**Kick-off: 60x oil immersion phase contrast objective**

Cell-culture labs watch living, unstained cells, then image the same cells in fluorescence. They want one 60x objective for both, mostly on inverted microscopes, where the tip points up, and sometimes on upright ones.

**It must fit**
- Nosepiece: RMS thread, 20.32 mm x 36 per inch, 55 degrees; at most 5 mm may stand behind the mounting face.
- Specimen 45.06 mm from that face, within 0.05 mm.
- 180 mm tube lens, field number 26.5, 0.17 mm cover glass, oil of index 1.518.
- Condenser: its phase annulus sends a hollow cone of NA 0.40 to 0.55.

**Targets**
- Collect at least 28% of the light from a fluorescent point in mid-field.
- Wavefront error at one focus no more than 0.08 waves rms: on the axis from 436 to 656 nm, and in yellow light to the field edge.
- At least 0.13 mm between tip and cover glass in focus.
- Users drive slides into the tip. It must give way by at least 1.5 mm under no more than 7 N and return unaided, either way up. It must then take 50 N undamaged, and our glass must not touch the slide.
- With the tip up, 0.15 ml of surplus oil must stay out of the mechanism and the microscope.
- No more than 35 mm in diameter and 200 g.
- Indoors, 5 to 40 °C; wiped with alcohol.

**Business**
- 600 a year, at a works cost of no more than 1,500 euros with optics.
- We are a precision turning shop. We don't make lenses, and there is no money for dedicated forming tools. Two optical fitters will build the whole volume.

# The design

**What the optics demand**

With a 180 mm tube lens, 60x means a focal length of 180 / 60 = 3.0 mm and an object field of 26.5 / 60 = 0.44 mm. A cone of half angle θ collects (1 − cos θ) / 2 of a point's light. The 28% target needs NA 1.36; I take 1.42, which is 69 degrees in oil and collects 32%. The beam that leaves the rear is then 2 x 3.0 x 1.42 = 8.5 mm across.

Fourteen lenses in eight groups do the work: a small lens embedded in a near hemisphere, two menisci, cemented groups for colour, and two hollow faces toward each other to flatten the field. The largest lens is 16.4 mm across.

The tip stands 45.06 − 0.17 − 0.15 = 44.74 mm from the mounting face.

**What gives way when a slide hits**

A rigid nose can't give 1.5 mm. One option is to spring only the front lens. Its gap to the next lens is 0.12 mm, and it would have to return to that gap within microns after every knock. So the whole lens stack moves as one unit, and no air gap ever opens.

This sets the nest of diameters. Lens cells of 18.985 mm sit in an inner barrel with a 19 mm bore. That barrel slides in a 23.5 mm bore in the main barrel. A 29 mm sleeve covers the main barrel, and a 34.8 mm collar is the widest piece.

The inner barrel can't pass through the 20.24 mm mounting thread, so it goes in from the front. A threaded ring then holds it in. The same ring is the forward stop, and turning it sets the tip height: its pitch is 0.5 mm, so a tenth of a turn moves the tip 0.05 mm.

**The spring and the stops**

The moving unit weighs about 92 g, or 0.9 N. The spring has two active coils of 0.8 mm wire on a 15.4 mm mean diameter. Its rate is 70,000 x 0.8⁴ / (8 x 15.4³ x 2) = 0.49 N/mm. Compressed 7.4 mm at rest and 9.4 mm when pressed in, it gives 3.6 and 4.6 N. It sits round the tail of the rear lens cell, so it adds no length.

After 2 mm the inner barrel lands on the floor of the main bore. The thinnest wall of the inner barrel is a ring of 21 by 19 mm, 63 mm², so 50 N puts 0.8 MPa on it. The front lens is cemented 0.02 mm below the metal tip, so a slide meets metal. A guide screw with a 3 mm head runs in a 3.2 mm slot and keeps the nose from turning.

**Keeping oil out of a sliding fit**

The obvious answer is a rubber wiper on the neck. On a 21 mm neck, a drag of only 0.05 N per mm of lip would be 3.3 N. With the tip up, the spring has 2.7 N to spare at rest, so the nose would stop short of its forward stop.

Instead, oil runs down the cone and over a cap whose skirt drips outside a dam 1.6 mm high. A skirt close to the dam would fail: at 0.03 N/m, a gap of 0.2 mm draws oil up by 2 x 0.03 / (1,000 x 9.8 x 0.0002) = 0.031 m, or 31 mm, and so over the dam.

So the skirt hangs 2.2 mm clear of it. A drop 4 mm across weighs 0.33 mN, but round its footing on the 0.6 mm skirt, surface tension holds only about 2 x (4 + 0.6) x 0.03 = 0.28 mN. Drops therefore fall before they are that wide, and even a 4 mm drop would end 0.5 mm short of the dam. Oil climbs a wall by at most √(2 x 0.03 / (1,000 x 9.8)) = 0.0025 m, or 2.5 mm, so the cap is hollowed 2.6 mm deep inside the skirt.

From the dam the floor steps down to a moat in the collar, 1.1 mm wide and 2.6 mm deep. It holds 111 mm² x 2.6 mm = 0.29 ml. The surplus of 0.15 ml fills it 1.4 mm deep, or 1.8 mm at the walls. With the nose pressed in, the skirt ends 2.5 mm above that oil and 1.7 mm above the floor. A drop pressed onto the floor meets the moat before the dam, and the narrow moat draws it in. What stays in the corner of the dam climbs no more than half the moat's width, 0.55 mm.

**Correcting by adjustment**

Buying every lens and turning every cell to a tolerance that needs no correction would break the cost target. Two fitters for 600 objectives can spend hours on each, so three errors are adjusted out:

- A spacer of nominally 0.5 mm, selected in 0.005 mm steps, cancels spherical aberration.
- The triplet's cell is 18.6 mm across in the 19 mm bore. Three M1.6 screws shift it to cancel coma. They are reached through 2.2 mm holes under the sleeve.
- The stop ring sets the tip height.

The gap faces behind the first meniscus can't be corrected later. They are lapped to suit the measured lenses, within 0.005 mm.

**The phase ring**

The films could go on a lens face, but then a coating fault scraps a lens. A flat plate, 16.2 mm across and 1 mm thick, sits in the pupil plane inside the stack, where the beam is wider than at the rear. Its ring, 3.2 to 4.4 mm, dims the direct light to 15% and shifts it a quarter wave.

**Metal and processes**

Barrels, rings and inner cells are free-cutting brass, turned from bar. Aluminium would be lighter, but 174 g is within the limit and fine aluminium threads gall. Steel cells in a brass barrel would lose about 8 millionths per degree x 32 mm x 20 degrees = 5 µm of clamping between 20 and 40 °C, as much as the gap tolerance. The front cell is nickel silver, because it meets oil, alcohol and slides and resists tarnish better.

Turning asks for thread reliefs, broken edges and lead-ins. The main bore is honed, so it has an undercut at its floor. The inner barrel is bored and turned in one chucking, then honed, lapped and plated with 5 µm of nickel. That leaves 0.01 mm of play at the tight end of the fit. Black finishes cut stray light.

The lens groups come from an optical shop, ground and coated. The M1.6 screws are stock sizes.

**Order of assembly**

1. Centre and cement the glass in its cells.
2. Drop the stop ring over the inner barrel's nose. Fit the front cell and clamp it with the cap, with sealant in the seam.
3. Load the spacer and the other cells from the rear and close them with the stack ring.
4. Slide this unit into the main barrel from the front. Run in the stop ring, then fit the guide screw, spring and rear stop.
5. On the mounting thread, set the centring screws, then the tip height. Lock both.
6. Screw the collar on from the rear, since its thread can't pass the cap. Fit the sleeve and its screw.

**Check against the brief**

- Mounting: met; the thread is cut at 20.24 mm and 4.9 mm stands behind the face.
- Specimen distance within 0.05 mm: set on a gauge; to be tested on each objective.
- Tube lens, cover glass and oil: designed for; focal length to be tested.
- Phase annulus: the ring is sized for NA 0.40 to 0.55; to be tested on the condenser.
- Light: met at the front lens, which takes in 32%. The phase ring then stops about 1 point of it; losses in the glass and coatings are to be tested.
- Wavefront: by design, I estimate under 0.07 waves on the axis and, in yellow, at the field edge; to be tested.
- Tip to cover glass: 0.15 mm as drawn; to be tested at focus, since it depends on how deep the front lens is cemented.
- Giving way: travel met, 2 mm. The force is 2.7 to 3.7 N tip up and 4.5 to 5.5 N tip down, plus grease drag, which is to be tested cold.
- Return: the spring exceeds the weight either way up; to be tested with cold grease.
- 50 N: the barrels carry it easily, at 0.8 MPa where C360 brass yields above 100 MPa. The tip's lip round the window is only 0.3 mm thick; to be tested.
- Glass off the slide: 0.02 mm as drawn; to be tested, since it depends on the same cementing depth.
- Surplus oil: met by the sums above. 0.15 ml stands 1.8 mm high at the walls of a moat 2.6 mm deep, clear of skirt and dam at full stroke; to be tested with oil before release.
- Diameter and mass: met, 34.8 mm and 174 g.
- 5 to 40 °C and alcohol: to be tested.
- Cost: not costed. Bar-turned brass, stock screws, a flat phase plate and adjustment in place of tighter lenses are meant to serve it. Whether it keeps to 1,500 euros with optics has to be worked out before release, from quotes and hours.
- Two fitters: not shown. At about 1,600 hours a year each, they have 2 x 1,600 / 600 = 5.3 hours for an objective, rework included; a trial build must be timed against that.

I accept these weak spots:

- The sliding fit has no wiper, so oil beyond the moat's 0.29 ml can reach it.
- The moat is too narrow for a fingertip: oil has to be drawn out of it with the edge of a tissue.
- At the field edge the mounts cut about an eighth of the pupil, and violet is softer there.

One more I don't accept; it stays open. I expect about four first builds in ten to miss 0.07 waves in at least one colour. Some of these will need cells turned again or changed. How many also miss the brief's 0.08 must be worked out before release. Those can't ship until corrected, and if they take more hours than the fitters have, the lens and cell tolerances must be tightened.

design.py (build123d, millimetres) builds the pieces and their assembly, and ends with product, the parts list, where each made piece names the folder of its shop programs. Its other words: bodies: what moves as one, the first standing still; joins: how the copies of a body hold; joints: a tree, each at 0 in the pose drawn; stops: copies that meet at the end of a range; springs: their two ends; order: each copy with the way it comes from, and how far; show: about six seconds of the product at work; part_of: the larger machine; yearly: how many are made in a year; spec: the ratings, loads, sizes and flows of such a product; tolerances: datums, sizes and fits that matter, by piece.

FILE: design.py
"""60x / 1.42 oil phase contrast microscope objective with a sprung nose."""
import math
from itertools import accumulate

from build123d import *


# Names that end in _D are diameters; names that end in _Z are heights above the rear face.
EDGE = 0.2  # edge break; it clears the corner radius that the lathe leaves in the mating piece
LEAD = 0.3  # lead-in of fine threads and close fits
PITCH = 0.5  # all ring threads
RELIEF_W, RELIEF_OUT, RELIEF_IN = 0.9, 0.8, 0.2  # their reliefs: width, and steps in diameter on outside and inside threads
HONING = 0.04  # left on the diameters that are honed or lapped
NICKEL = 0.005  # on the inner barrel, which is drawn before plating
STROKE = 2  # the nose gives way so far

# Mount: RMS objective thread, 20.24 x 36 per inch, 55 degrees; 45.06 from the shoulder to the specimen
RMS_D, RMS_PITCH, RMS_RELIEF_D, RMS_RELIEF_W = 20.24, 0.706, 19.2, 1.1
SHOULDER_D, SHOULDER_Z = 24, 4.9
RMS_END_Z, TIP_Z = SHOULDER_Z - RMS_RELIEF_W, SHOULDER_Z + 44.74

# Main barrel
BARREL_Z, NECK_Z, SHOULDER_EDGE = 1.2, 6.8, 0.4
GUIDE_D, GUIDE_PLAY, FLOOR_Z = 23.5, 0.01, 8  # honed bore that guides the nose
UNDERCUT_D, UNDERCUT_W = 23.8, 2.5  # at its floor, for the hone to run out in
HEAD_D, HEAD_REAR_Z, HEAD_Z = 29.5, 34.4, 38  # thread of the collar, which comes from the rear and seats on the rear face
PARFOCAL_D, RECESS_Z = 26, 35.4  # thread of the parfocal ring
ACCESS_D = 2.2  # holes under the sleeve, through which the centring screws are set
STOP_D, STOP_THREAD_Z, WELL_D = 17.5, 4.6, 17  # thread of the rear stop and the spring's well
SLOT_W, SLOT_OVERRUN, GUIDE_SCREW_Z = 3.2, 0.5, 16.2  # slot that keeps the nose from turning
BARREL_WAIST = 25.5, 11, 7.5  # diameter, height and width between the lands that carry the sleeve

# Sleeve
SLEEVE_D, SLEEVE_END_D, SLEEVE_Z, TAPER_Z = 29, 28, 8, 12
SLEEVE_BORE_D, SLEEVE_PLAY, SLEEVE_END_PLAY = 26.8, 0.06, 0.2
SIDE_SCREW_Z, SIDE_HOLE_D, SIDE_SINK_D = 20.5, 1.7, 2.7

# Collar
COLLAR_D, COLLAR_Z, COLLAR_BORE_D, RIM_Z, TROUGH_D = 34.8, 33.4, 27.2, 44.4, 33.2
MOAT_D, MOAT_Z = 31, 35.4  # inner wall and floor of the moat that holds surplus oil (0.29 ml)
GROOVE_D, GROOVE_Z, GROOVE_W = 34.1, 34, 1.2

# Parfocal ring: the forward stop of the nose, and the inner dam of the oil trough
PARFOCAL_Z, TROUGH_Z, DAM_BORE_D, DAM_D, DAM_Z = 36, 38.6, 22.3, 23.8, 40.2
DAM_CLEAR = 0.3  # the cap stays so far above the dam when the nose is pressed in

# Nose
TIP_D, CONE_D, CONE_Z, STEP_D, STEP_Z = 10, 19.3, TIP_Z - 2.1, 20.5, TIP_Z - 2.84
WINDOW_D = 3.6
WINDOW_LAND, SEAT_ANGLE = 0.3, 30  # seat of the front doublet
LENS_SUNK = 0.02  # the doublet is cemented on a gauge, so far under the tip that a slide meets metal
CAP_D, CAP_FLAT_D, CAP_EDGE_Z, CAP_PLAY = 29.4, 21.8, 45.2, 0.2
SKIRT_D, CAP_Z, SKIRT_Z = DAM_D + 4.4, 41.7, DAM_Z + STROKE + DAM_CLEAR  # a drop that hangs from the skirt can't reach the dam
EAVES_D, EAVES_Z = 24, 44.3  # hollow inside the skirt, deeper than oil climbs a wall
FLANGE_D, FLANGE_Z = 21.4, 45.6
NOSE_D, NOSE_Z, NOSE_THREAD_Z = 22, 44.6, DAM_Z + STROKE  # thread of the cap
SLIDE_D, INNER_Z = GUIDE_D - GUIDE_PLAY - 2 * NICKEL, FLOOR_Z + STROKE
INNER_WAISTS = (21, 18, 5.8), (21, 27.2, 5)  # the inner barrel slides on the lands, with grease between them

# Fourteen lenses in eight groups and the phase plate give f = 3.0 and NA 1.42: 60x with a 180 tube lens
# At one focus the wavefront error on the axis is under 0.07 waves rms from 436 to 656 nm.
# In yellow light it stays under 0.07 out to field number 26.5, where the mounts pass seven eighths of the pupil.
# Indices at 656.3, 587.6, 486.1 and 435.8 nm:
#   cover glass, 0.17  1.5204  1.5231  1.5300  1.5354     oil, 0.17 to the glass  1.5113  1.5150  1.5239  1.5313
#   S-BSL7             1.51386 1.51633 1.52191 1.52621    B270                    1.5203  1.5230  1.5292  1.5341
#   S-FPL51            1.49514 1.49700 1.50123 1.50451    S-FPL53                 1.43733 1.43875 1.44195 1.44442
#   S-FPM2             1.59255 1.59522 1.60134 1.60612    S-LAH58                 1.87656 1.88300 1.89822 1.91050
#   S-NBH56            1.84488 1.85478 1.87935 1.90045    N-KZFS2                 1.55519 1.55836 1.56553 1.57114
#   N-KZFS4            1.60922 1.61336 1.62300 1.63071    N-KZFS5                 1.64922 1.65412 1.66570 1.67511
# Lens faces from the tip: radius (plus: centre toward the rear; 0: flat), diameter, distance to the next
FACES = [
    (0, 2.1, 0.25), (-2.33, 2.1, 5.64), (-4.32, 8.64, 0.12),  # front doublet, S-BSL7 and S-LAH58
    (-169, 13.4, 2.34), (-15.76, 14.2, 0.12),  # meniscus, S-NBH56
    (10.53, 16.4, 3.51), (26.2, 15.4, 1.96),  # meniscus, S-FPL51
    (0, 16.2, 1), (0, 16.2, 0.26),  # phase plate in the pupil, B270
    (81, 15.6, 0.7), (7.99, 13.7, 7.05), (-11.02, 13.7, 0.12),  # doublet, S-NBH56 and S-FPL51
    (16.36, 14.6, 0.6), (7.44, 11.5, 6.4), (-7.14, 11.5, 0.6), (-32.6, 11.5, 0.12),  # triplet, N-KZFS4, S-FPL53 and N-KZFS2
    (5.62, 9.8, 3.64), (0, 9.8, 2.65), (3.33, 5.1, 2.74),  # doublet, S-FPM2 and S-NBH56
    (-4.9, 5.1, 0.6), (86.5, 8, 1.15),  # biconcave lens, N-KZFS5
    (-8.16, 6.6, 0.6), (28.3, 10.8, 5), (-8.31, 10.8, 0),  # rear doublet, N-KZFS2 and S-NBH56
]
VERTEX_Z = [TIP_Z - depth for depth in accumulate([LENS_SUNK] + [face[2] for face in FACES])]
FRONT_FACE = {3: 3, 4: 5, 5: 9, 6: 10, 7: 12, 8: 13, 9: 14, 10: 16, 11: 17, 12: 19, 13: 21, 14: 22}  # of each lens
LENS_D = {n: max(FACES[k][1], FACES[k + 1][1]) for n, k in FRONT_FACE.items()}
LENS_GRAMS = dict(enumerate([0.001, 1.1, 0.9, 1.8, 1.8, 2.2, 0.8, 1.4, 0.4, 0.8, 1, 0.2, 0.3, 1.2], 1))
PLATE_D, PLATE_T, PLATE_Z = FACES[7][1], FACES[7][2], VERTEX_Z[8]
PHASE_D, PHASE_W = 3.8, 0.6  # the ring covers NA 0.40 to 0.55, the cone of a Ph3 annulus
PHASE_T = 0.02  # its films pass 15% and shift green light a quarter wave
CEMENT = 0.05  # on the diameter; each lens is centred on its cell's outside before the cement sets

# Lens stack
STACK_D, STACK_Z, CELL_PLAY, SHIFT_PLAY = 19, 13.6, 0.005, 0.4
CELL_D = STACK_D - 2 * NICKEL - CELL_PLAY
MATCH = 0.003  # phase and doublet cell are lapped to the measured, plated bore of their own barrel: CELL_PLAY plus or minus this
GAP_BAND = 0.005  # the faces that set the air gaps behind lens 3 are lapped to suit the measured lenses, plus or minus this
FRONT_CELL_Z, SPACER_Z, MENISCUS_CELL_Z, PHASE_CELL_Z = 43.4, 42.9, 40.2, 34.5
DOUBLET_CELL_Z, TRIPLET_CELL_Z, REAR_FLANGE_Z, REAR_CELL_Z = 29, 22, 12.4, 5.4
ROOF_D, ROOF_Z, SPACER_BORE_D = 13, 47.7, 16.4  # room in the front cell
SNOUT_D, SNOUT_Z = 16, 44.6  # front of the meniscus cell
MOUTH_D, MOUTH_Z, REAR_KNEE_Z, TAIL_D = 13, 18.2, 15.5, 13.6  # rear cell; its mouth clears the shifted triplet
REAR_WAIST = 15, 14.2, 5.4
DOUBLET_CLEAR_D, TRIPLET_CLEAR_D = 14.4, 12.4  # openings of the seats
MENISCUS_FLARE_D = 15.4  # cone that clears the beam
CENTRING_Z, CENTRING_ANGLES = (DOUBLET_CELL_Z + TRIPLET_CELL_Z) / 2, (30, 150, 270)
RING_D, RING_Z, RING_BORE_D = 20, 10.2, 14.2  # stack ring
NOTCH_W, NOTCH_DEEP = 1.5, 0.6  # spanner notches of the stack ring and the parfocal ring

# Spring (3.6 N at rest, 4.6 N pressed in) and rear stop
SPRING_D, SPRING_WIRE, SPRING_COILS, SPRING_FREE, SPRING_Z, SPRING_SEAT_Z = 16.2, 0.8, 2, 14.6, 4.2, 11.4
POCKET_D = SPRING_D + 0.7
STOP_FLANGE_D = 19.2
APERTURE_D, APERTURE_LAND, STOP_BORE_D, STOP_CONE_Z = 11.6, 0.5, 14.2, 3
PIN_D, PIN_DEEP, PIN_R = 1, 0.7, 7.3  # two holes for a pin spanner

# Screws, all M1.6
SCREW_D, SCREW_PITCH, SET_SCREW_L, DEBURR_D = 1.6, 0.35, 2, 1.9
GUIDE_SCREW_L, GUIDE_HEAD_D, GUIDE_HEAD_H = 2, 3, 1.1
SIDE_SCREW_L, SIDE_HEAD_D, SIDE_HEAD_H, CROSS_L = 3, 2.4, 0.5, 1.4
DRIVE_W, DRIVE_DEEP, KEY_AF, KEY_DEEP = 0.4, 0.5, 0.7, 0.8
ON_FLOOR, HANGING = (Align.CENTER, Align.CENTER, Align.MIN), (Align.CENTER, Align.CENTER, Align.MAX)


def section(base, *corners):
    """Half section through corners (diameter, height) or (diameter, height, chamfer), with its origin at height base."""
    with BuildSketch() as sketch:
        Polygon(*[(d / 2, z - base) for d, z, *_ in corners], align=None)
        for d, z, *size in corners:
            if size:
                chamfer(sketch.vertices().sort_by_distance((d / 2, z - base, 0))[0], size[0])
    return Plane.XZ * sketch.sketch


def groove(d_from, d_to, z, width):
    """Corners of a square groove, upward from height z."""
    return (d_from, z), (d_to, z), (d_to, z + width), (d_from, z + width)


def relief(d, step, shoulder, way):
    """Corners of a thread relief, from the shoulder to the thread, which lies above it (way 1) or below it (way -1)."""
    return (d + step, shoulder), (d + step, shoulder + way * RELIEF_W), (d, shoulder + way * RELIEF_W)


def radial(angle, r, z):
    """A place at radius r whose z axis points away from the optical axis."""
    return Rot(0, 0, angle) * Pos(r, 0, z) * Rot(0, 90, 0)


def height(face, d=None):
    """Height of a lens face at diameter d, or at its rim."""
    radius, rim, _ = FACES[face]
    return VERTEX_Z[face] - (radius and radius - math.copysign(math.sqrt(radius**2 - (rim if d is None else d) ** 2 / 4), radius))


def seat_z(d):
    """Height of the cone on which the front doublet is cemented."""
    return TIP_Z - WINDOW_LAND - (d - WINDOW_D) / 2 * math.tan(math.radians(SEAT_ANGLE))


def make_main_barrel():
    body_d = SLEEVE_BORE_D - SLEEVE_PLAY
    with BuildPart() as barrel:
        revolve(section(
            BARREL_Z, (STOP_D, BARREL_Z), (RMS_D, BARREL_Z, LEAD), (RMS_D, RMS_END_Z), (RMS_RELIEF_D, RMS_END_Z), (RMS_RELIEF_D, SHOULDER_Z),
            (SHOULDER_D, SHOULDER_Z, SHOULDER_EDGE), (SHOULDER_D, NECK_Z), (body_d, SLEEVE_Z), *groove(body_d, *BARREL_WAIST), (body_d, HEAD_REAR_Z),
            (HEAD_D, HEAD_REAR_Z, LEAD), (HEAD_D, HEAD_Z, EDGE), (PARFOCAL_D, HEAD_Z), *relief(PARFOCAL_D, RELIEF_IN, RECESS_Z, 1)[::-1],
            (GUIDE_D, RECESS_Z, LEAD), (GUIDE_D, FLOOR_Z + UNDERCUT_W), (UNDERCUT_D, FLOOR_Z + UNDERCUT_W), (UNDERCUT_D, FLOOR_Z),
            (WELL_D, FLOOR_Z, EDGE), (WELL_D, STOP_THREAD_Z), (STOP_D, STOP_THREAD_Z)), Axis.Z)
        with BuildSketch(Plane.XZ):
            with Locations((0, GUIDE_SCREW_Z - STROKE / 2 - BARREL_Z)):
                SlotCenterToCenter(STROKE + 2 * SLOT_OVERRUN, SLOT_W, rotation=90)
        extrude(amount=body_d, mode=Mode.SUBTRACT)
        with Locations(radial(90, body_d / 2, SIDE_SCREW_Z - BARREL_Z)):
            Hole(SCREW_D / 2, body_d / 4)
        with Locations(*[radial(a, body_d / 2, CENTRING_Z - BARREL_Z) for a in CENTRING_ANGLES]):
            Hole(ACCESS_D / 2, body_d / 4)
    return barrel.part


def make_sleeve():
    top = COLLAR_Z - SLEEVE_END_PLAY
    with BuildPart() as sleeve:
        revolve(section(
            SLEEVE_Z, (SLEEVE_BORE_D, SLEEVE_Z), (SLEEVE_END_D, SLEEVE_Z, EDGE), (SLEEVE_D, TAPER_Z),
            (SLEEVE_D, top, EDGE), (SLEEVE_BORE_D, top, LEAD)), Axis.Z)
        with Locations(radial(90, SLEEVE_D / 2, SIDE_SCREW_Z - SLEEVE_Z)):
            CounterSinkHole(SIDE_HOLE_D / 2, SIDE_SINK_D / 2, SLEEVE_D / 4, 90)
    return sleeve.part


def make_collar():
    with BuildPart() as collar:
        revolve(section(
            COLLAR_Z, (COLLAR_BORE_D, COLLAR_Z), (COLLAR_D, COLLAR_Z, EDGE), *groove(COLLAR_D, GROOVE_D, GROOVE_Z, GROOVE_W),
            (COLLAR_D, RIM_Z, LEAD), (TROUGH_D, RIM_Z, EDGE / 2), (TROUGH_D, MOAT_Z), (MOAT_D, MOAT_Z), (MOAT_D, HEAD_Z, EDGE),
            (HEAD_D, HEAD_Z), *relief(HEAD_D, RELIEF_IN, HEAD_REAR_Z, 1)[::-1], (COLLAR_BORE_D, HEAD_REAR_Z)), Axis.Z)
    return collar.part


def make_inner_barrel():
    neck_d = NOSE_D - RELIEF_OUT
    with BuildPart() as barrel:
        revolve(section(
            INNER_Z, (RING_D, INNER_Z), (SLIDE_D, INNER_Z, 2 * EDGE), *[corner for waist in INNER_WAISTS for corner in groove(SLIDE_D, *waist)],
            (SLIDE_D, PARFOCAL_Z, EDGE / 2), (neck_d, PARFOCAL_Z), (neck_d, NOSE_THREAD_Z), (NOSE_D, NOSE_THREAD_Z), (NOSE_D, NOSE_Z, LEAD),
            (STACK_D, NOSE_Z, EDGE), (STACK_D, STACK_Z, LEAD), *relief(RING_D, RELIEF_IN, STACK_Z, -1)), Axis.Z)
        with Locations(radial(270, SLIDE_D / 2, GUIDE_SCREW_Z - INNER_Z), *[radial(a, SLIDE_D / 2, CENTRING_Z - INNER_Z) for a in CENTRING_ANGLES]):
            CounterSinkHole(SCREW_D / 2, DEBURR_D / 2, SLIDE_D / 4, 90)
    return barrel.part


def make_nose_cap():
    with BuildPart() as cap:
        revolve(section(
            CAP_Z, (NOSE_D, SKIRT_Z), (EAVES_D, SKIRT_Z), (EAVES_D, EAVES_Z), (SKIRT_D, EAVES_Z), (SKIRT_D, CAP_Z),
            (CAP_D, CAP_Z, EDGE), (CAP_D, CAP_EDGE_Z), (CAP_FLAT_D, STEP_Z),
            (STEP_D + CAP_PLAY, STEP_Z, EDGE / 2), (STEP_D + CAP_PLAY, FLANGE_Z, EDGE / 2), *relief(NOSE_D, RELIEF_IN, FLANGE_Z, -1)), Axis.Z)
    return cap.part


def make_parfocal_ring():
    """Set against the spring with the collar off, while a gauge reads the tip's height."""
    with BuildPart() as ring:
        revolve(section(
            PARFOCAL_Z, (DAM_BORE_D, PARFOCAL_Z, EDGE / 2), (PARFOCAL_D, PARFOCAL_Z, LEAD), (PARFOCAL_D, TROUGH_Z, LEAD),
            (DAM_D, TROUGH_Z), (DAM_D, DAM_Z, EDGE / 2), (DAM_BORE_D, DAM_Z, EDGE / 2)), Axis.Z)
        with BuildSketch(Plane.XY.offset(TROUGH_Z - PARFOCAL_Z)):  # two notches for a hook spanner; they stand above the main barrel
            with PolarLocations(PARFOCAL_D / 2, 2):
                Circle(NOTCH_W / 2)
        extrude(amount=-NOTCH_DEEP, mode=Mode.SUBTRACT)
    return ring.part


def make_front_cell():
    seat_d = WINDOW_D + 2 * (seat_z(WINDOW_D) - ROOF_Z) / math.tan(math.radians(SEAT_ANGLE))
    with BuildPart() as cell:
        revolve(section(
            FRONT_CELL_Z, (SPACER_BORE_D, FRONT_CELL_Z, EDGE), (CELL_D, FRONT_CELL_Z, EDGE), (CELL_D, NOSE_Z), (FLANGE_D, NOSE_Z),
            (FLANGE_D, FLANGE_Z), (STEP_D, FLANGE_Z), (STEP_D, STEP_Z, EDGE / 2), (CONE_D, STEP_Z), (CONE_D, CONE_Z, EDGE / 2),
            (TIP_D, TIP_Z, EDGE), (WINDOW_D, TIP_Z), (WINDOW_D, seat_z(WINDOW_D)), (seat_d, ROOF_Z),
            (ROOF_D, ROOF_Z), (SPACER_BORE_D, FLANGE_Z)), Axis.Z)
    return cell.part


def make_spacer():
    """Lapped in steps of 0.005 and chosen to cancel spherical aberration; this is the middle size."""
    with BuildPart() as spacer:
        with BuildSketch():
            Circle(CELL_D / 2)
            Circle(SPACER_BORE_D / 2, mode=Mode.SUBTRACT)
        extrude(amount=FRONT_CELL_Z - SPACER_Z)
    return spacer.part


def make_meniscus_cell():
    """Lens 3 goes in from the rear."""
    bore = LENS_D[3] + CEMENT
    with BuildPart() as cell:
        revolve(section(
            MENISCUS_CELL_Z, (MENISCUS_FLARE_D, MENISCUS_CELL_Z), (CELL_D, MENISCUS_CELL_Z, EDGE), (CELL_D, SPACER_Z, EDGE), (SNOUT_D, SPACER_Z),
            (SNOUT_D, SNOUT_Z, EDGE), (FACES[3][1], SNOUT_Z), (FACES[3][1], height(3)), (bore, height(3)), (bore, SPACER_Z)), Axis.Z)
    return cell.part


def make_phase_cell():
    """Lens 4 goes in from the front and the plate from the rear, on the two sides of one ledge."""
    bore_4, plate_bore, clear_d = LENS_D[4] + CEMENT, PLATE_D + CEMENT, FACES[6][1]
    with BuildPart() as cell:
        revolve(section(
            PHASE_CELL_Z, (CELL_D, PHASE_CELL_Z, EDGE), (CELL_D, MENISCUS_CELL_Z, EDGE), (bore_4, MENISCUS_CELL_Z, EDGE), (bore_4, height(6)),
            (clear_d, height(6)), (clear_d, height(7)), (plate_bore, height(7)), (plate_bore, PHASE_CELL_Z, EDGE)), Axis.Z)
    return cell.part


def plain_cell(outer_d, low, top, lens_d, seat, clear_d):
    """A ring with one seat; the lens goes in from the front."""
    with BuildPart() as cell:
        revolve(section(
            low, (outer_d, low, LEAD), (outer_d, top, EDGE), (lens_d + CEMENT, top, EDGE), (lens_d + CEMENT, seat),
            (clear_d, seat), (clear_d, low, EDGE)), Axis.Z)
    return cell.part


def make_doublet_cell():
    return plain_cell(CELL_D, DOUBLET_CELL_Z, PHASE_CELL_Z, LENS_D[5], height(10), DOUBLET_CLEAR_D)


def make_triplet_cell():
    """Smaller than the bore: three screws shift it to cancel coma."""
    return plain_cell(STACK_D - SHIFT_PLAY, TRIPLET_CELL_Z, DOUBLET_CELL_Z, LENS_D[7], height(13), TRIPLET_CLEAR_D)


def make_rear_cell():
    """A doublet goes in from the front, lens 12 and the rear doublet from behind. The waist keeps the guide screw off the stack."""
    bore_11, bore_12, bore_13 = (LENS_D[n] + CEMENT for n in (11, 12, 13))
    with BuildPart() as cell:
        revolve(section(
            REAR_CELL_Z, (bore_13, REAR_CELL_Z, LEAD), (TAIL_D, REAR_CELL_Z, LEAD), (TAIL_D, REAR_FLANGE_Z), (CELL_D, REAR_FLANGE_Z, EDGE),
            *groove(CELL_D, *REAR_WAIST), (CELL_D, TRIPLET_CELL_Z, LEAD), (MOUTH_D, TRIPLET_CELL_Z, EDGE), (MOUTH_D, MOUTH_Z), (bore_11, REAR_KNEE_Z),
            (bore_11, height(18)), (FACES[18][1], height(18)), (FACES[19][1], height(19)), (bore_12, height(19)),
            (bore_12, height(21), LEAD), (bore_13, height(21))), Axis.Z)
    return cell.part


def make_stack_ring():
    with BuildPart() as ring:
        revolve(section(
            RING_Z, (POCKET_D, RING_Z), (RING_D, RING_Z, LEAD), (RING_D, REAR_FLANGE_Z, LEAD), (RING_BORE_D, REAR_FLANGE_Z),
            (RING_BORE_D, SPRING_SEAT_Z), (POCKET_D, SPRING_SEAT_Z)), Axis.Z)
        Box(2 * RING_D, NOTCH_W, NOTCH_DEEP, align=ON_FLOOR, mode=Mode.SUBTRACT)  # two notches for a lens spanner
    return ring.part


def make_rear_stop():
    with BuildPart() as stop:
        revolve(section(
            0, (APERTURE_D, 0, EDGE), (STOP_FLANGE_D, 0, EDGE), (STOP_FLANGE_D, BARREL_Z),
            *relief(STOP_D, -RELIEF_OUT, BARREL_Z, 1), (STOP_D, SPRING_Z, LEAD),
            (STOP_BORE_D, SPRING_Z), (STOP_BORE_D, STOP_CONE_Z), (APERTURE_D, APERTURE_LAND)), Axis.Z)
        with PolarLocations(PIN_R, 2):
            Cylinder(PIN_D / 2, PIN_DEEP, align=ON_FLOOR, mode=Mode.SUBTRACT)
    return stop.part


def make_spring():
    with BuildPart() as spring:
        with BuildSketch():
            Circle(SPRING_D / 2)
            Circle(SPRING_D / 2 - SPRING_WIRE, mode=Mode.SUBTRACT)
        extrude(amount=SPRING_SEAT_Z - SPRING_Z)
    return spring.part


def make_phase_plate():
    with BuildPart() as plate:
        Cylinder(PLATE_D / 2, PLATE_T, align=ON_FLOOR)
        chamfer(plate.edges().filter_by(GeomType.CIRCLE), EDGE)
        with BuildSketch(Plane.XY.offset(PLATE_T)):
            Circle((PHASE_D + PHASE_W) / 2)
            Circle((PHASE_D - PHASE_W) / 2, mode=Mode.SUBTRACT)
        extrude(amount=PHASE_T)
    return plate.part


def make_lens_1():
    """The small lens that is embedded in lens 2. Both have their origin on the front face."""
    radius = -FACES[1][0]
    with BuildPart() as lens:
        with Locations((0, 0, VERTEX_Z[1] - VERTEX_Z[0] + radius)):
            Sphere(radius)
        split(bisect_by=Plane.XY, keep=Keep.BOTTOM)
    return lens.part


def make_lens_2():
    radius, neck_d, top = -FACES[2][0], WINDOW_D - CEMENT, VERTEX_Z[0]
    with BuildPart() as lens:
        revolve(section(
            top, (0, top), (neck_d, top, EDGE / 2), (neck_d, seat_z(neck_d) - CEMENT),
            (3 * radius, seat_z(3 * radius) - CEMENT), (3 * radius, VERTEX_Z[3]), (0, VERTEX_Z[3])), Axis.Z)
        with Locations((0, 0, VERTEX_Z[2] - top + radius)):
            Sphere(radius, mode=Mode.INTERSECT)
        add(make_lens_1(), mode=Mode.SUBTRACT)
    return lens.part


def make_lens(n):
    """Lenses 3 to 14, with the origin on the front vertex. A face smaller than the rim has a ground, chamfered flat round it."""
    front, r = FRONT_FACE[n], LENS_D[n] / 2
    with BuildPart() as lens:
        with BuildSketch(Plane.XZ):
            with BuildLine():
                arcs, rims = [], []
                for face, inward in ((front, -1), (front + 1, 1)):
                    d, z = FACES[face][1], height(face) - VERTEX_Z[front]
                    points = [(k / 2, height(face, k) - VERTEX_Z[front]) for k in (0, d / 2, d)]
                    arcs.append(ThreePointArc(*points) if FACES[face][0] else Line(*points[::2]))
                    rims.append([(d / 2, z)] + [(r - EDGE, z), (r, z + inward * EDGE)] * (d / 2 < r))
                Polyline(*rims[0], *reversed(rims[1]))
                Line(arcs[0] @ 0, arcs[1] @ 0)
            make_face()
        revolve(axis=Axis.Z)
    return lens.part


def make_guide_screw():
    with BuildPart() as screw:
        Cylinder(GUIDE_HEAD_D / 2, GUIDE_HEAD_H, align=ON_FLOOR)
        Cylinder(SCREW_D / 2, GUIDE_SCREW_L, align=HANGING)
        with Locations((0, 0, GUIDE_HEAD_H)):
            Box(2 * GUIDE_HEAD_D, DRIVE_W, DRIVE_DEEP, align=HANGING, mode=Mode.SUBTRACT)
    return screw.part


def make_side_screw():
    with BuildPart() as screw:
        revolve(section(
            0, (0, 0), (SIDE_HEAD_D, 0), (SIDE_HEAD_D, (SIDE_HEAD_D - SCREW_D) / 2 - SIDE_HEAD_H),
            (SCREW_D, -SIDE_HEAD_H), (SCREW_D, -SIDE_SCREW_L), (0, -SIDE_SCREW_L)), Axis.Z)
        with BuildSketch():
            Rectangle(CROSS_L, DRIVE_W)
            Rectangle(DRIVE_W, CROSS_L)
        extrude(amount=-DRIVE_DEEP, mode=Mode.SUBTRACT)
    return screw.part


def make_centring_screw():
    with BuildPart() as screw:
        Cylinder(SCREW_D / 2, SET_SCREW_L, align=HANGING)
        chamfer(screw.edges().group_by(Axis.Z)[0], EDGE)
        with BuildSketch():
            RegularPolygon(KEY_AF / 2, 6, major_radius=False)
        extrude(amount=-KEY_DEEP, mode=Mode.SUBTRACT)
    return screw.part


if __name__ == "__main__":
    lens = {n: Pos(0, 0, VERTEX_Z[face]) * make_lens(n) for n, face in FRONT_FACE.items()}
    assembly = Compound(children=[
        Pos(0, 0, BARREL_Z) * make_main_barrel(),  # Main barrel-1
        Pos(0, 0, SLEEVE_Z) * make_sleeve(),  # Sleeve-1
        Pos(0, 0, COLLAR_Z) * make_collar(),  # Collar-1
        Location() * make_rear_stop(),  # Rear stop-1
        Pos(0, 0, SPRING_Z) * make_spring(),  # Spring-1
        Pos(0, 0, INNER_Z) * make_inner_barrel(),  # Inner barrel-1
        Pos(0, 0, CAP_Z) * make_nose_cap(),  # Nose cap-1
        Pos(0, 0, PARFOCAL_Z) * make_parfocal_ring(),  # Parfocal ring-1
        Pos(0, 0, FRONT_CELL_Z) * make_front_cell(),  # Front cell-1
        Pos(0, 0, SPACER_Z) * make_spacer(),  # Spacer-1
        Pos(0, 0, MENISCUS_CELL_Z) * make_meniscus_cell(),  # Meniscus cell-1
        Pos(0, 0, PHASE_CELL_Z) * make_phase_cell(),  # Phase cell-1
        Pos(0, 0, DOUBLET_CELL_Z) * make_doublet_cell(),  # Doublet cell-1
        Pos(0, 0, TRIPLET_CELL_Z) * make_triplet_cell(),  # Triplet cell-1
        Pos(0, 0, REAR_CELL_Z) * make_rear_cell(),  # Rear cell-1
        Pos(0, 0, RING_Z) * make_stack_ring(),  # Stack ring-1
        Pos(0, 0, PLATE_Z) * make_phase_plate(),  # Phase plate-1
        Pos(0, 0, VERTEX_Z[0]) * make_lens_1(),  # Lens 1-1
        Pos(0, 0, VERTEX_Z[0]) * make_lens_2(),  # Lens 2-1
        lens[3],  # Lens 3-1
        lens[4],  # Lens 4-1
        lens[5],  # Lens 5-1
        lens[6],  # Lens 6-1
        lens[7],  # Lens 7-1
        lens[8],  # Lens 8-1
        lens[9],  # Lens 9-1
        lens[10],  # Lens 10-1
        lens[11],  # Lens 11-1
        lens[12],  # Lens 12-1
        lens[13],  # Lens 13-1
        lens[14],  # Lens 14-1
        radial(270, SLIDE_D / 2, GUIDE_SCREW_Z) * make_guide_screw(),  # Guide screw-1
        radial(90, (SLEEVE_D - SIDE_SINK_D + SCREW_D) / 2 + SIDE_HEAD_H, SIDE_SCREW_Z) * make_side_screw(),  # Side screw-1
        *[radial(a, (STACK_D - SHIFT_PLAY) / 2 + SET_SCREW_L, CENTRING_Z) * make_centring_screw() for a in CENTRING_ANGLES],  # Centring screw
    ])


def thread(male, d, low, top, base, pitch=PITCH):
    return {"male": male, "d": d, "pitch": pitch, "from": [0, 0, low - base], "to": [0, 0, top - base]}


def brass(folder, finish, *threads):
    return {"folder": folder, "material": "brass C360", "finish": finish, "threads": list(threads)}


def screw(name, length):
    return {"bought": name, "material": "stainless steel 304", "finish": "stainless steel", "threads": [thread(True, SCREW_D, 0, -length, 0, SCREW_PITCH)]}


def fits(base, rounds=(), flats=(), datums=(), place=0.02):
    """rounds: (diameter, height, band) and, if it must run true to the datums, the zone of its axis; flats: (diameter, height)."""
    features = [*[{"at": [d / 2, 0, z - base], "size": size, "ra": 0.8, **({"position": zone[0]} if zone else {})} for d, z, size, *zone in rounds],
                *[{"at": [d / 2 - LEAD, 0, z - base], "place": place} for d, z in flats]]
    return {"general": "ISO 2768-fH", "features": features, **({"datums": [[d / 2, 0, z - base] for d, z in datums]} if datums else {})}


def put(way, *copies, travel=50):
    return {"put": list(copies), "from": way, "travel": travel}


BLACK, FRONT, REAR = "blackened brass", [0, 0, 1], [0, 0, -1]
# Each group is bought from an optical shop, ground to FACES: its lenses, the lens that is cemented in the cell, the cell, and the end at which it goes in
GROUPS = {
    "front doublet 8.6 mm, oil immersion": ([1, 2], 2, "Front cell", REAR),
    "meniscus lens 14.2 mm, coated": ([3], 3, "Meniscus cell", REAR),
    "meniscus lens 16.4 mm, coated": ([4], 4, "Phase cell", FRONT),
    "cemented doublet 15.6 mm, coated": ([5, 6], 5, "Doublet cell", FRONT),
    "cemented triplet 14.6 mm, coated": ([7, 8, 9], 7, "Triplet cell", FRONT),
    "cemented doublet 9.8 mm, coated": ([10, 11], 11, "Rear cell", FRONT),
    "biconcave lens 8 mm, coated": ([12], 12, "Rear cell", REAR),
    "cemented doublet 10.8 mm, coated": ([13, 14], 13, "Rear cell", REAR),
}
CELLS = ["Front cell", "Meniscus cell", "Phase cell", "Doublet cell", "Triplet cell", "Rear cell"]
GLASS = {cell: [put(way, *[f"Lens {n}-1" for n in lenses]) for lenses, _, holder, way in GROUPS.values() if holder == cell] for cell in CELLS}
GLASS["Phase cell"].append(put(REAR, "Phase plate-1"))
CENTRING = [f"Centring screw-{n + 1}" for n in range(len(CENTRING_ANGLES))]
END_D = CELL_D - 1  # on the end faces of the cells
LOCKED = [*[[copy, "Main barrel-1"] for copy in ["Collar-1", "Parfocal ring-1", "Rear stop-1", "Side screw-1"]],
          *[[copy, "Inner barrel-1"] for copy in ["Nose cap-1", "Stack ring-1", "Guide screw-1", *CENTRING]]]
GRIP = [SLEEVE_D / 2, 0, (TAPER_Z + COLLAR_Z) / 2]

product = {
    "name": "60x oil phase contrast microscope objective",
    "yearly": 600,
    "part_of": "microscope",
    "pieces": {
        "Main barrel": brass("main_barrel", "#342b24 blackened brass", thread(True, RMS_D, BARREL_Z, RMS_END_Z, BARREL_Z, RMS_PITCH),
                             thread(True, HEAD_D, HEAD_REAR_Z + LEAD, HEAD_Z - EDGE, BARREL_Z), thread(False, STOP_D, BARREL_Z, STOP_THREAD_Z, BARREL_Z),
                             thread(False, PARFOCAL_D, RECESS_Z + RELIEF_W, HEAD_Z, BARREL_Z)),
        "Sleeve": brass("sleeve", BLACK),
        "Collar": brass("collar", BLACK, thread(False, HEAD_D, HEAD_REAR_Z + RELIEF_W, HEAD_Z, COLLAR_Z)),
        "Rear stop": brass("rear_stop", BLACK, thread(True, STOP_D, BARREL_Z + RELIEF_W, SPRING_Z, 0)),
        "Inner barrel": brass("inner_barrel", "nickel", thread(True, NOSE_D, NOSE_THREAD_Z, NOSE_Z, INNER_Z),
                              thread(False, RING_D, INNER_Z, STACK_Z - RELIEF_W, INNER_Z)),
        "Nose cap": brass("nose_cap", BLACK, thread(False, NOSE_D, SKIRT_Z, FLANGE_Z - RELIEF_W, CAP_Z)),
        "Parfocal ring": brass("parfocal_ring", BLACK, thread(True, PARFOCAL_D, PARFOCAL_Z, TROUGH_Z, PARFOCAL_Z)),
        "Stack ring": brass("stack_ring", BLACK, thread(True, RING_D, RING_Z, REAR_FLANGE_Z, RING_Z)),
        "Spacer": brass("spacer", "brass"),
        **{cell: brass(cell.lower().replace(" ", "_"), BLACK) for cell in CELLS[1:]},
        "Front cell": {"folder": "front_cell", "material": "nickel silver", "finish": "#2e2e33 blackened nickel silver"},
        "Phase plate": {"folder": "phase_plate", "material": "soda-lime glass", "finish": "clear glass"},  # B270 optical crown
        "Spring": {"folder": "spring", "material": "stainless steel 304", "finish": "stainless steel"},
        **{f"Lens {n}": {"bought": name, "material": "glass", "finish": "clear glass", "grams": LENS_GRAMS[n]}
           for name, group in GROUPS.items() for n in group[0]},
        "Guide screw": screw("slotted cheese head screw ISO 1207 M1.6 x 2, thread lock", GUIDE_SCREW_L),
        "Side screw": screw("cross recessed countersunk precision screw JCIS 10-70 type 1 M1.6 x 3, thread lock", SIDE_SCREW_L),
        "Centring screw": {"bought": "ISO4026 M1.6x2"},
    },
    "bodies": {
        "mount": ["Main barrel-1", "Sleeve-1", "Collar-1", "Parfocal ring-1", "Rear stop-1", "Side screw-1"],
        "nose": ["Inner barrel-1", "Nose cap-1", "Spacer-1", "Stack ring-1", "Phase plate-1", "Guide screw-1", *CENTRING,
                 *[f"{cell}-1" for cell in CELLS], *[f"Lens {n}-1" for group in GROUPS.values() for n in group[0]]],
    },
    "joins": [*[[f"Lens {n}-1", f"{cell}-1", "glue"] for _, n, cell, _ in GROUPS.values()],
              ["Phase plate-1", "Phase cell-1", "glue"],
              ["Front cell-1", "Nose cap-1", "glue"],  # a bead of sealant keeps oil out of this seam; the cap's thread does the holding
              *[[*pair, "glue"] for pair in LOCKED]],  # thread lock, which also seals the two threads under the oil trough
    "joints": [{"name": "retract", "type": "slide", "on": "mount", "moves": "nose", "at": [0, 0, GUIDE_SCREW_Z], "axis": REAR, "range": [0, STROKE]}],
    "stops": [{"joint": "retract", "at": 0, "between": ["Inner barrel-1", "Parfocal ring-1"]},
              {"joint": "retract", "at": STROKE, "between": ["Inner barrel-1", "Main barrel-1"]}],
    "springs": [{"copy": "Spring-1", "from": ["mount", [0, 0, SPRING_Z]], "to": ["nose", [0, 0, SPRING_SEAT_Z]]}],
    "order": [  # threaded pieces are screwed on; coma and the parfocal length are set on the mounting thread, before collar and sleeve cover them
        *[{"group": cell, "steps": [{"put": [f"{cell}-1"]}, *GLASS[cell]]} for cell in CELLS],
        {"group": "optics", "steps": [
            {"put": ["Inner barrel-1"]}, put(FRONT, "Parfocal ring-1"), put(FRONT, "@Front cell"), put(FRONT, "Nose cap-1"), put(REAR, "Spacer-1"),
            *[put(REAR, f"@{cell}") for cell in CELLS[1:]], put(REAR, "Stack ring-1")]},
        {"put": ["Main barrel-1"]}, put(FRONT, "@optics"), put([0, -1, 0], "Guide screw-1", travel=8), put(REAR, "Spring-1"), put(REAR, "Rear stop-1"),
        *[put([math.cos(math.radians(a)), math.sin(math.radians(a)), 0], copy, travel=8) for a, copy in zip(CENTRING_ANGLES, CENTRING)],
        put(REAR, "Collar-1"), put(REAR, "Sleeve-1"), put([0, 1, 0], "Side screw-1", travel=8),
    ],
    "show": [{"move": {"retract": STROKE}, "seconds": 2}, {"move": {"retract": 0}, "seconds": 1},
             {"move": {"retract": STROKE}, "seconds": 2}, {"move": {"retract": 0}, "seconds": 1}],
    "tolerances": {  # the fits that keep the lenses on the axis of the mount, and the faces that set the air gaps
        "Main barrel": fits(BARREL_Z, [(GUIDE_D, PARFOCAL_Z - 2, "H5", 0.02)], datums=[(SHOULDER_D - 2, SHOULDER_Z), (RMS_D, RMS_END_Z - 1)]),
        "Inner barrel": fits(INNER_Z, [*[(SLIDE_D, z, "h5") for z in (STACK_Z, CENTRING_Z, PARFOCAL_Z - 2)], (STACK_D, CENTRING_Z, "H5", 0.01)],
                             datums=[(NOSE_D, PARFOCAL_Z), (SLIDE_D, PARFOCAL_Z - 2)]),
        "Front cell": fits(FRONT_CELL_Z, [(CELL_D, NOSE_Z - LEAD, "h6")], [(TIP_D - 2, TIP_Z), (END_D, FRONT_CELL_Z)]),
        "Meniscus cell": fits(MENISCUS_CELL_Z, [(CELL_D, SPACER_Z - 1, "h6")], [(LENS_D[3], height(3))]),
        "Phase cell": fits(PHASE_CELL_Z, [(CELL_D, height(6), [-MATCH, MATCH])], [(END_D, PHASE_CELL_Z), (END_D, MENISCUS_CELL_Z)],
                           datums=[(LENS_D[4] - 2 * LEAD, height(6))], place=GAP_BAND),
        "Doublet cell": fits(DOUBLET_CELL_Z, [(CELL_D, height(10), [-MATCH, MATCH])], [(END_D, DOUBLET_CELL_Z), (END_D, PHASE_CELL_Z)],
                             datums=[(LENS_D[5] - 2 * LEAD, height(10))], place=GAP_BAND),
        "Triplet cell": fits(TRIPLET_CELL_Z, flats=[(END_D, TRIPLET_CELL_Z), (END_D, DOUBLET_CELL_Z)], datums=[(LENS_D[7] - 2 * LEAD, height(13))], place=GAP_BAND),
        "Rear cell": fits(REAR_CELL_Z, [(CELL_D, z, "h6") for z in (REAR_FLANGE_Z + 1, TRIPLET_CELL_Z - 1)],
                          [(LENS_D[12], height(19)), (LENS_D[13], height(21)), (END_D, TRIPLET_CELL_Z)],
                          datums=[(LENS_D[11] - 2 * LEAD, height(18))], place=GAP_BAND),
    },
    "spec": {
        "size": [COLLAR_D, COLLAR_D, TIP_Z], "grams": 174,
        "mates": [["Main barrel-1", "RMS objective"]],
        "wetted": ["Lens 1-1", "Lens 2-1", "Front cell-1"], "meets": ["immersion oil", "ethanol"], "range_c": [5, 40],  # wetted by the oil, never by the sample
        "loads": [{"joint": "retract", "newtons": 50}],  # the coarse focus drives a slide into the tip
        "acts": [
            {"act": "lift", "mate": "bench", "from": 0, "to": 50, "grip": "Sleeve-1", "at": GRIP,
             "by": ["weight"], "curve": [[0, 0], [1, 1.71], [50, 1.71]], "source": "worked"},
            {"act": "screw into nosepiece", "mate": "RMS nosepiece", "from": 0, "to": 1800, "grip": "Sleeve-1", "at": GRIP, "hold": "nosepiece",
             "by": ["thread friction", "shoulder on the nosepiece"], "curve": [[0, 5], [1780, 10], [1800, 300]], "source": "worked"},
            {"act": "press nose in", "joint": "retract", "from": 0, "to": STROKE, "grip": "Front cell-1", "at": [TIP_D / 3, 0, TIP_Z], "hold": "Sleeve-1",
             "by": ["Spring-1", "grease"], "curve": [[0, 2.7], [STROKE, 3.7]], "source": "worked"},
            {"act": "wipe tip", "mate": "lens tissue", "from": 0, "to": TIP_D, "grip": "Front cell-1", "at": [0, 0, TIP_Z], "hold": "Sleeve-1",
             "by": ["drag of the tissue", "oil film"], "curve": [[0, 0.3], [TIP_D, 0.2]], "source": "worked"},
            {"act": "unscrew from nosepiece", "mate": "RMS nosepiece", "from": 1800, "to": 0, "grip": "Sleeve-1", "at": GRIP, "hold": "nosepiece",
             "by": ["thread friction", "shoulder on the nosepiece"], "curve": [[1800, 200], [1780, 10], [0, 5]], "source": "worked"},
        ],
    },
}
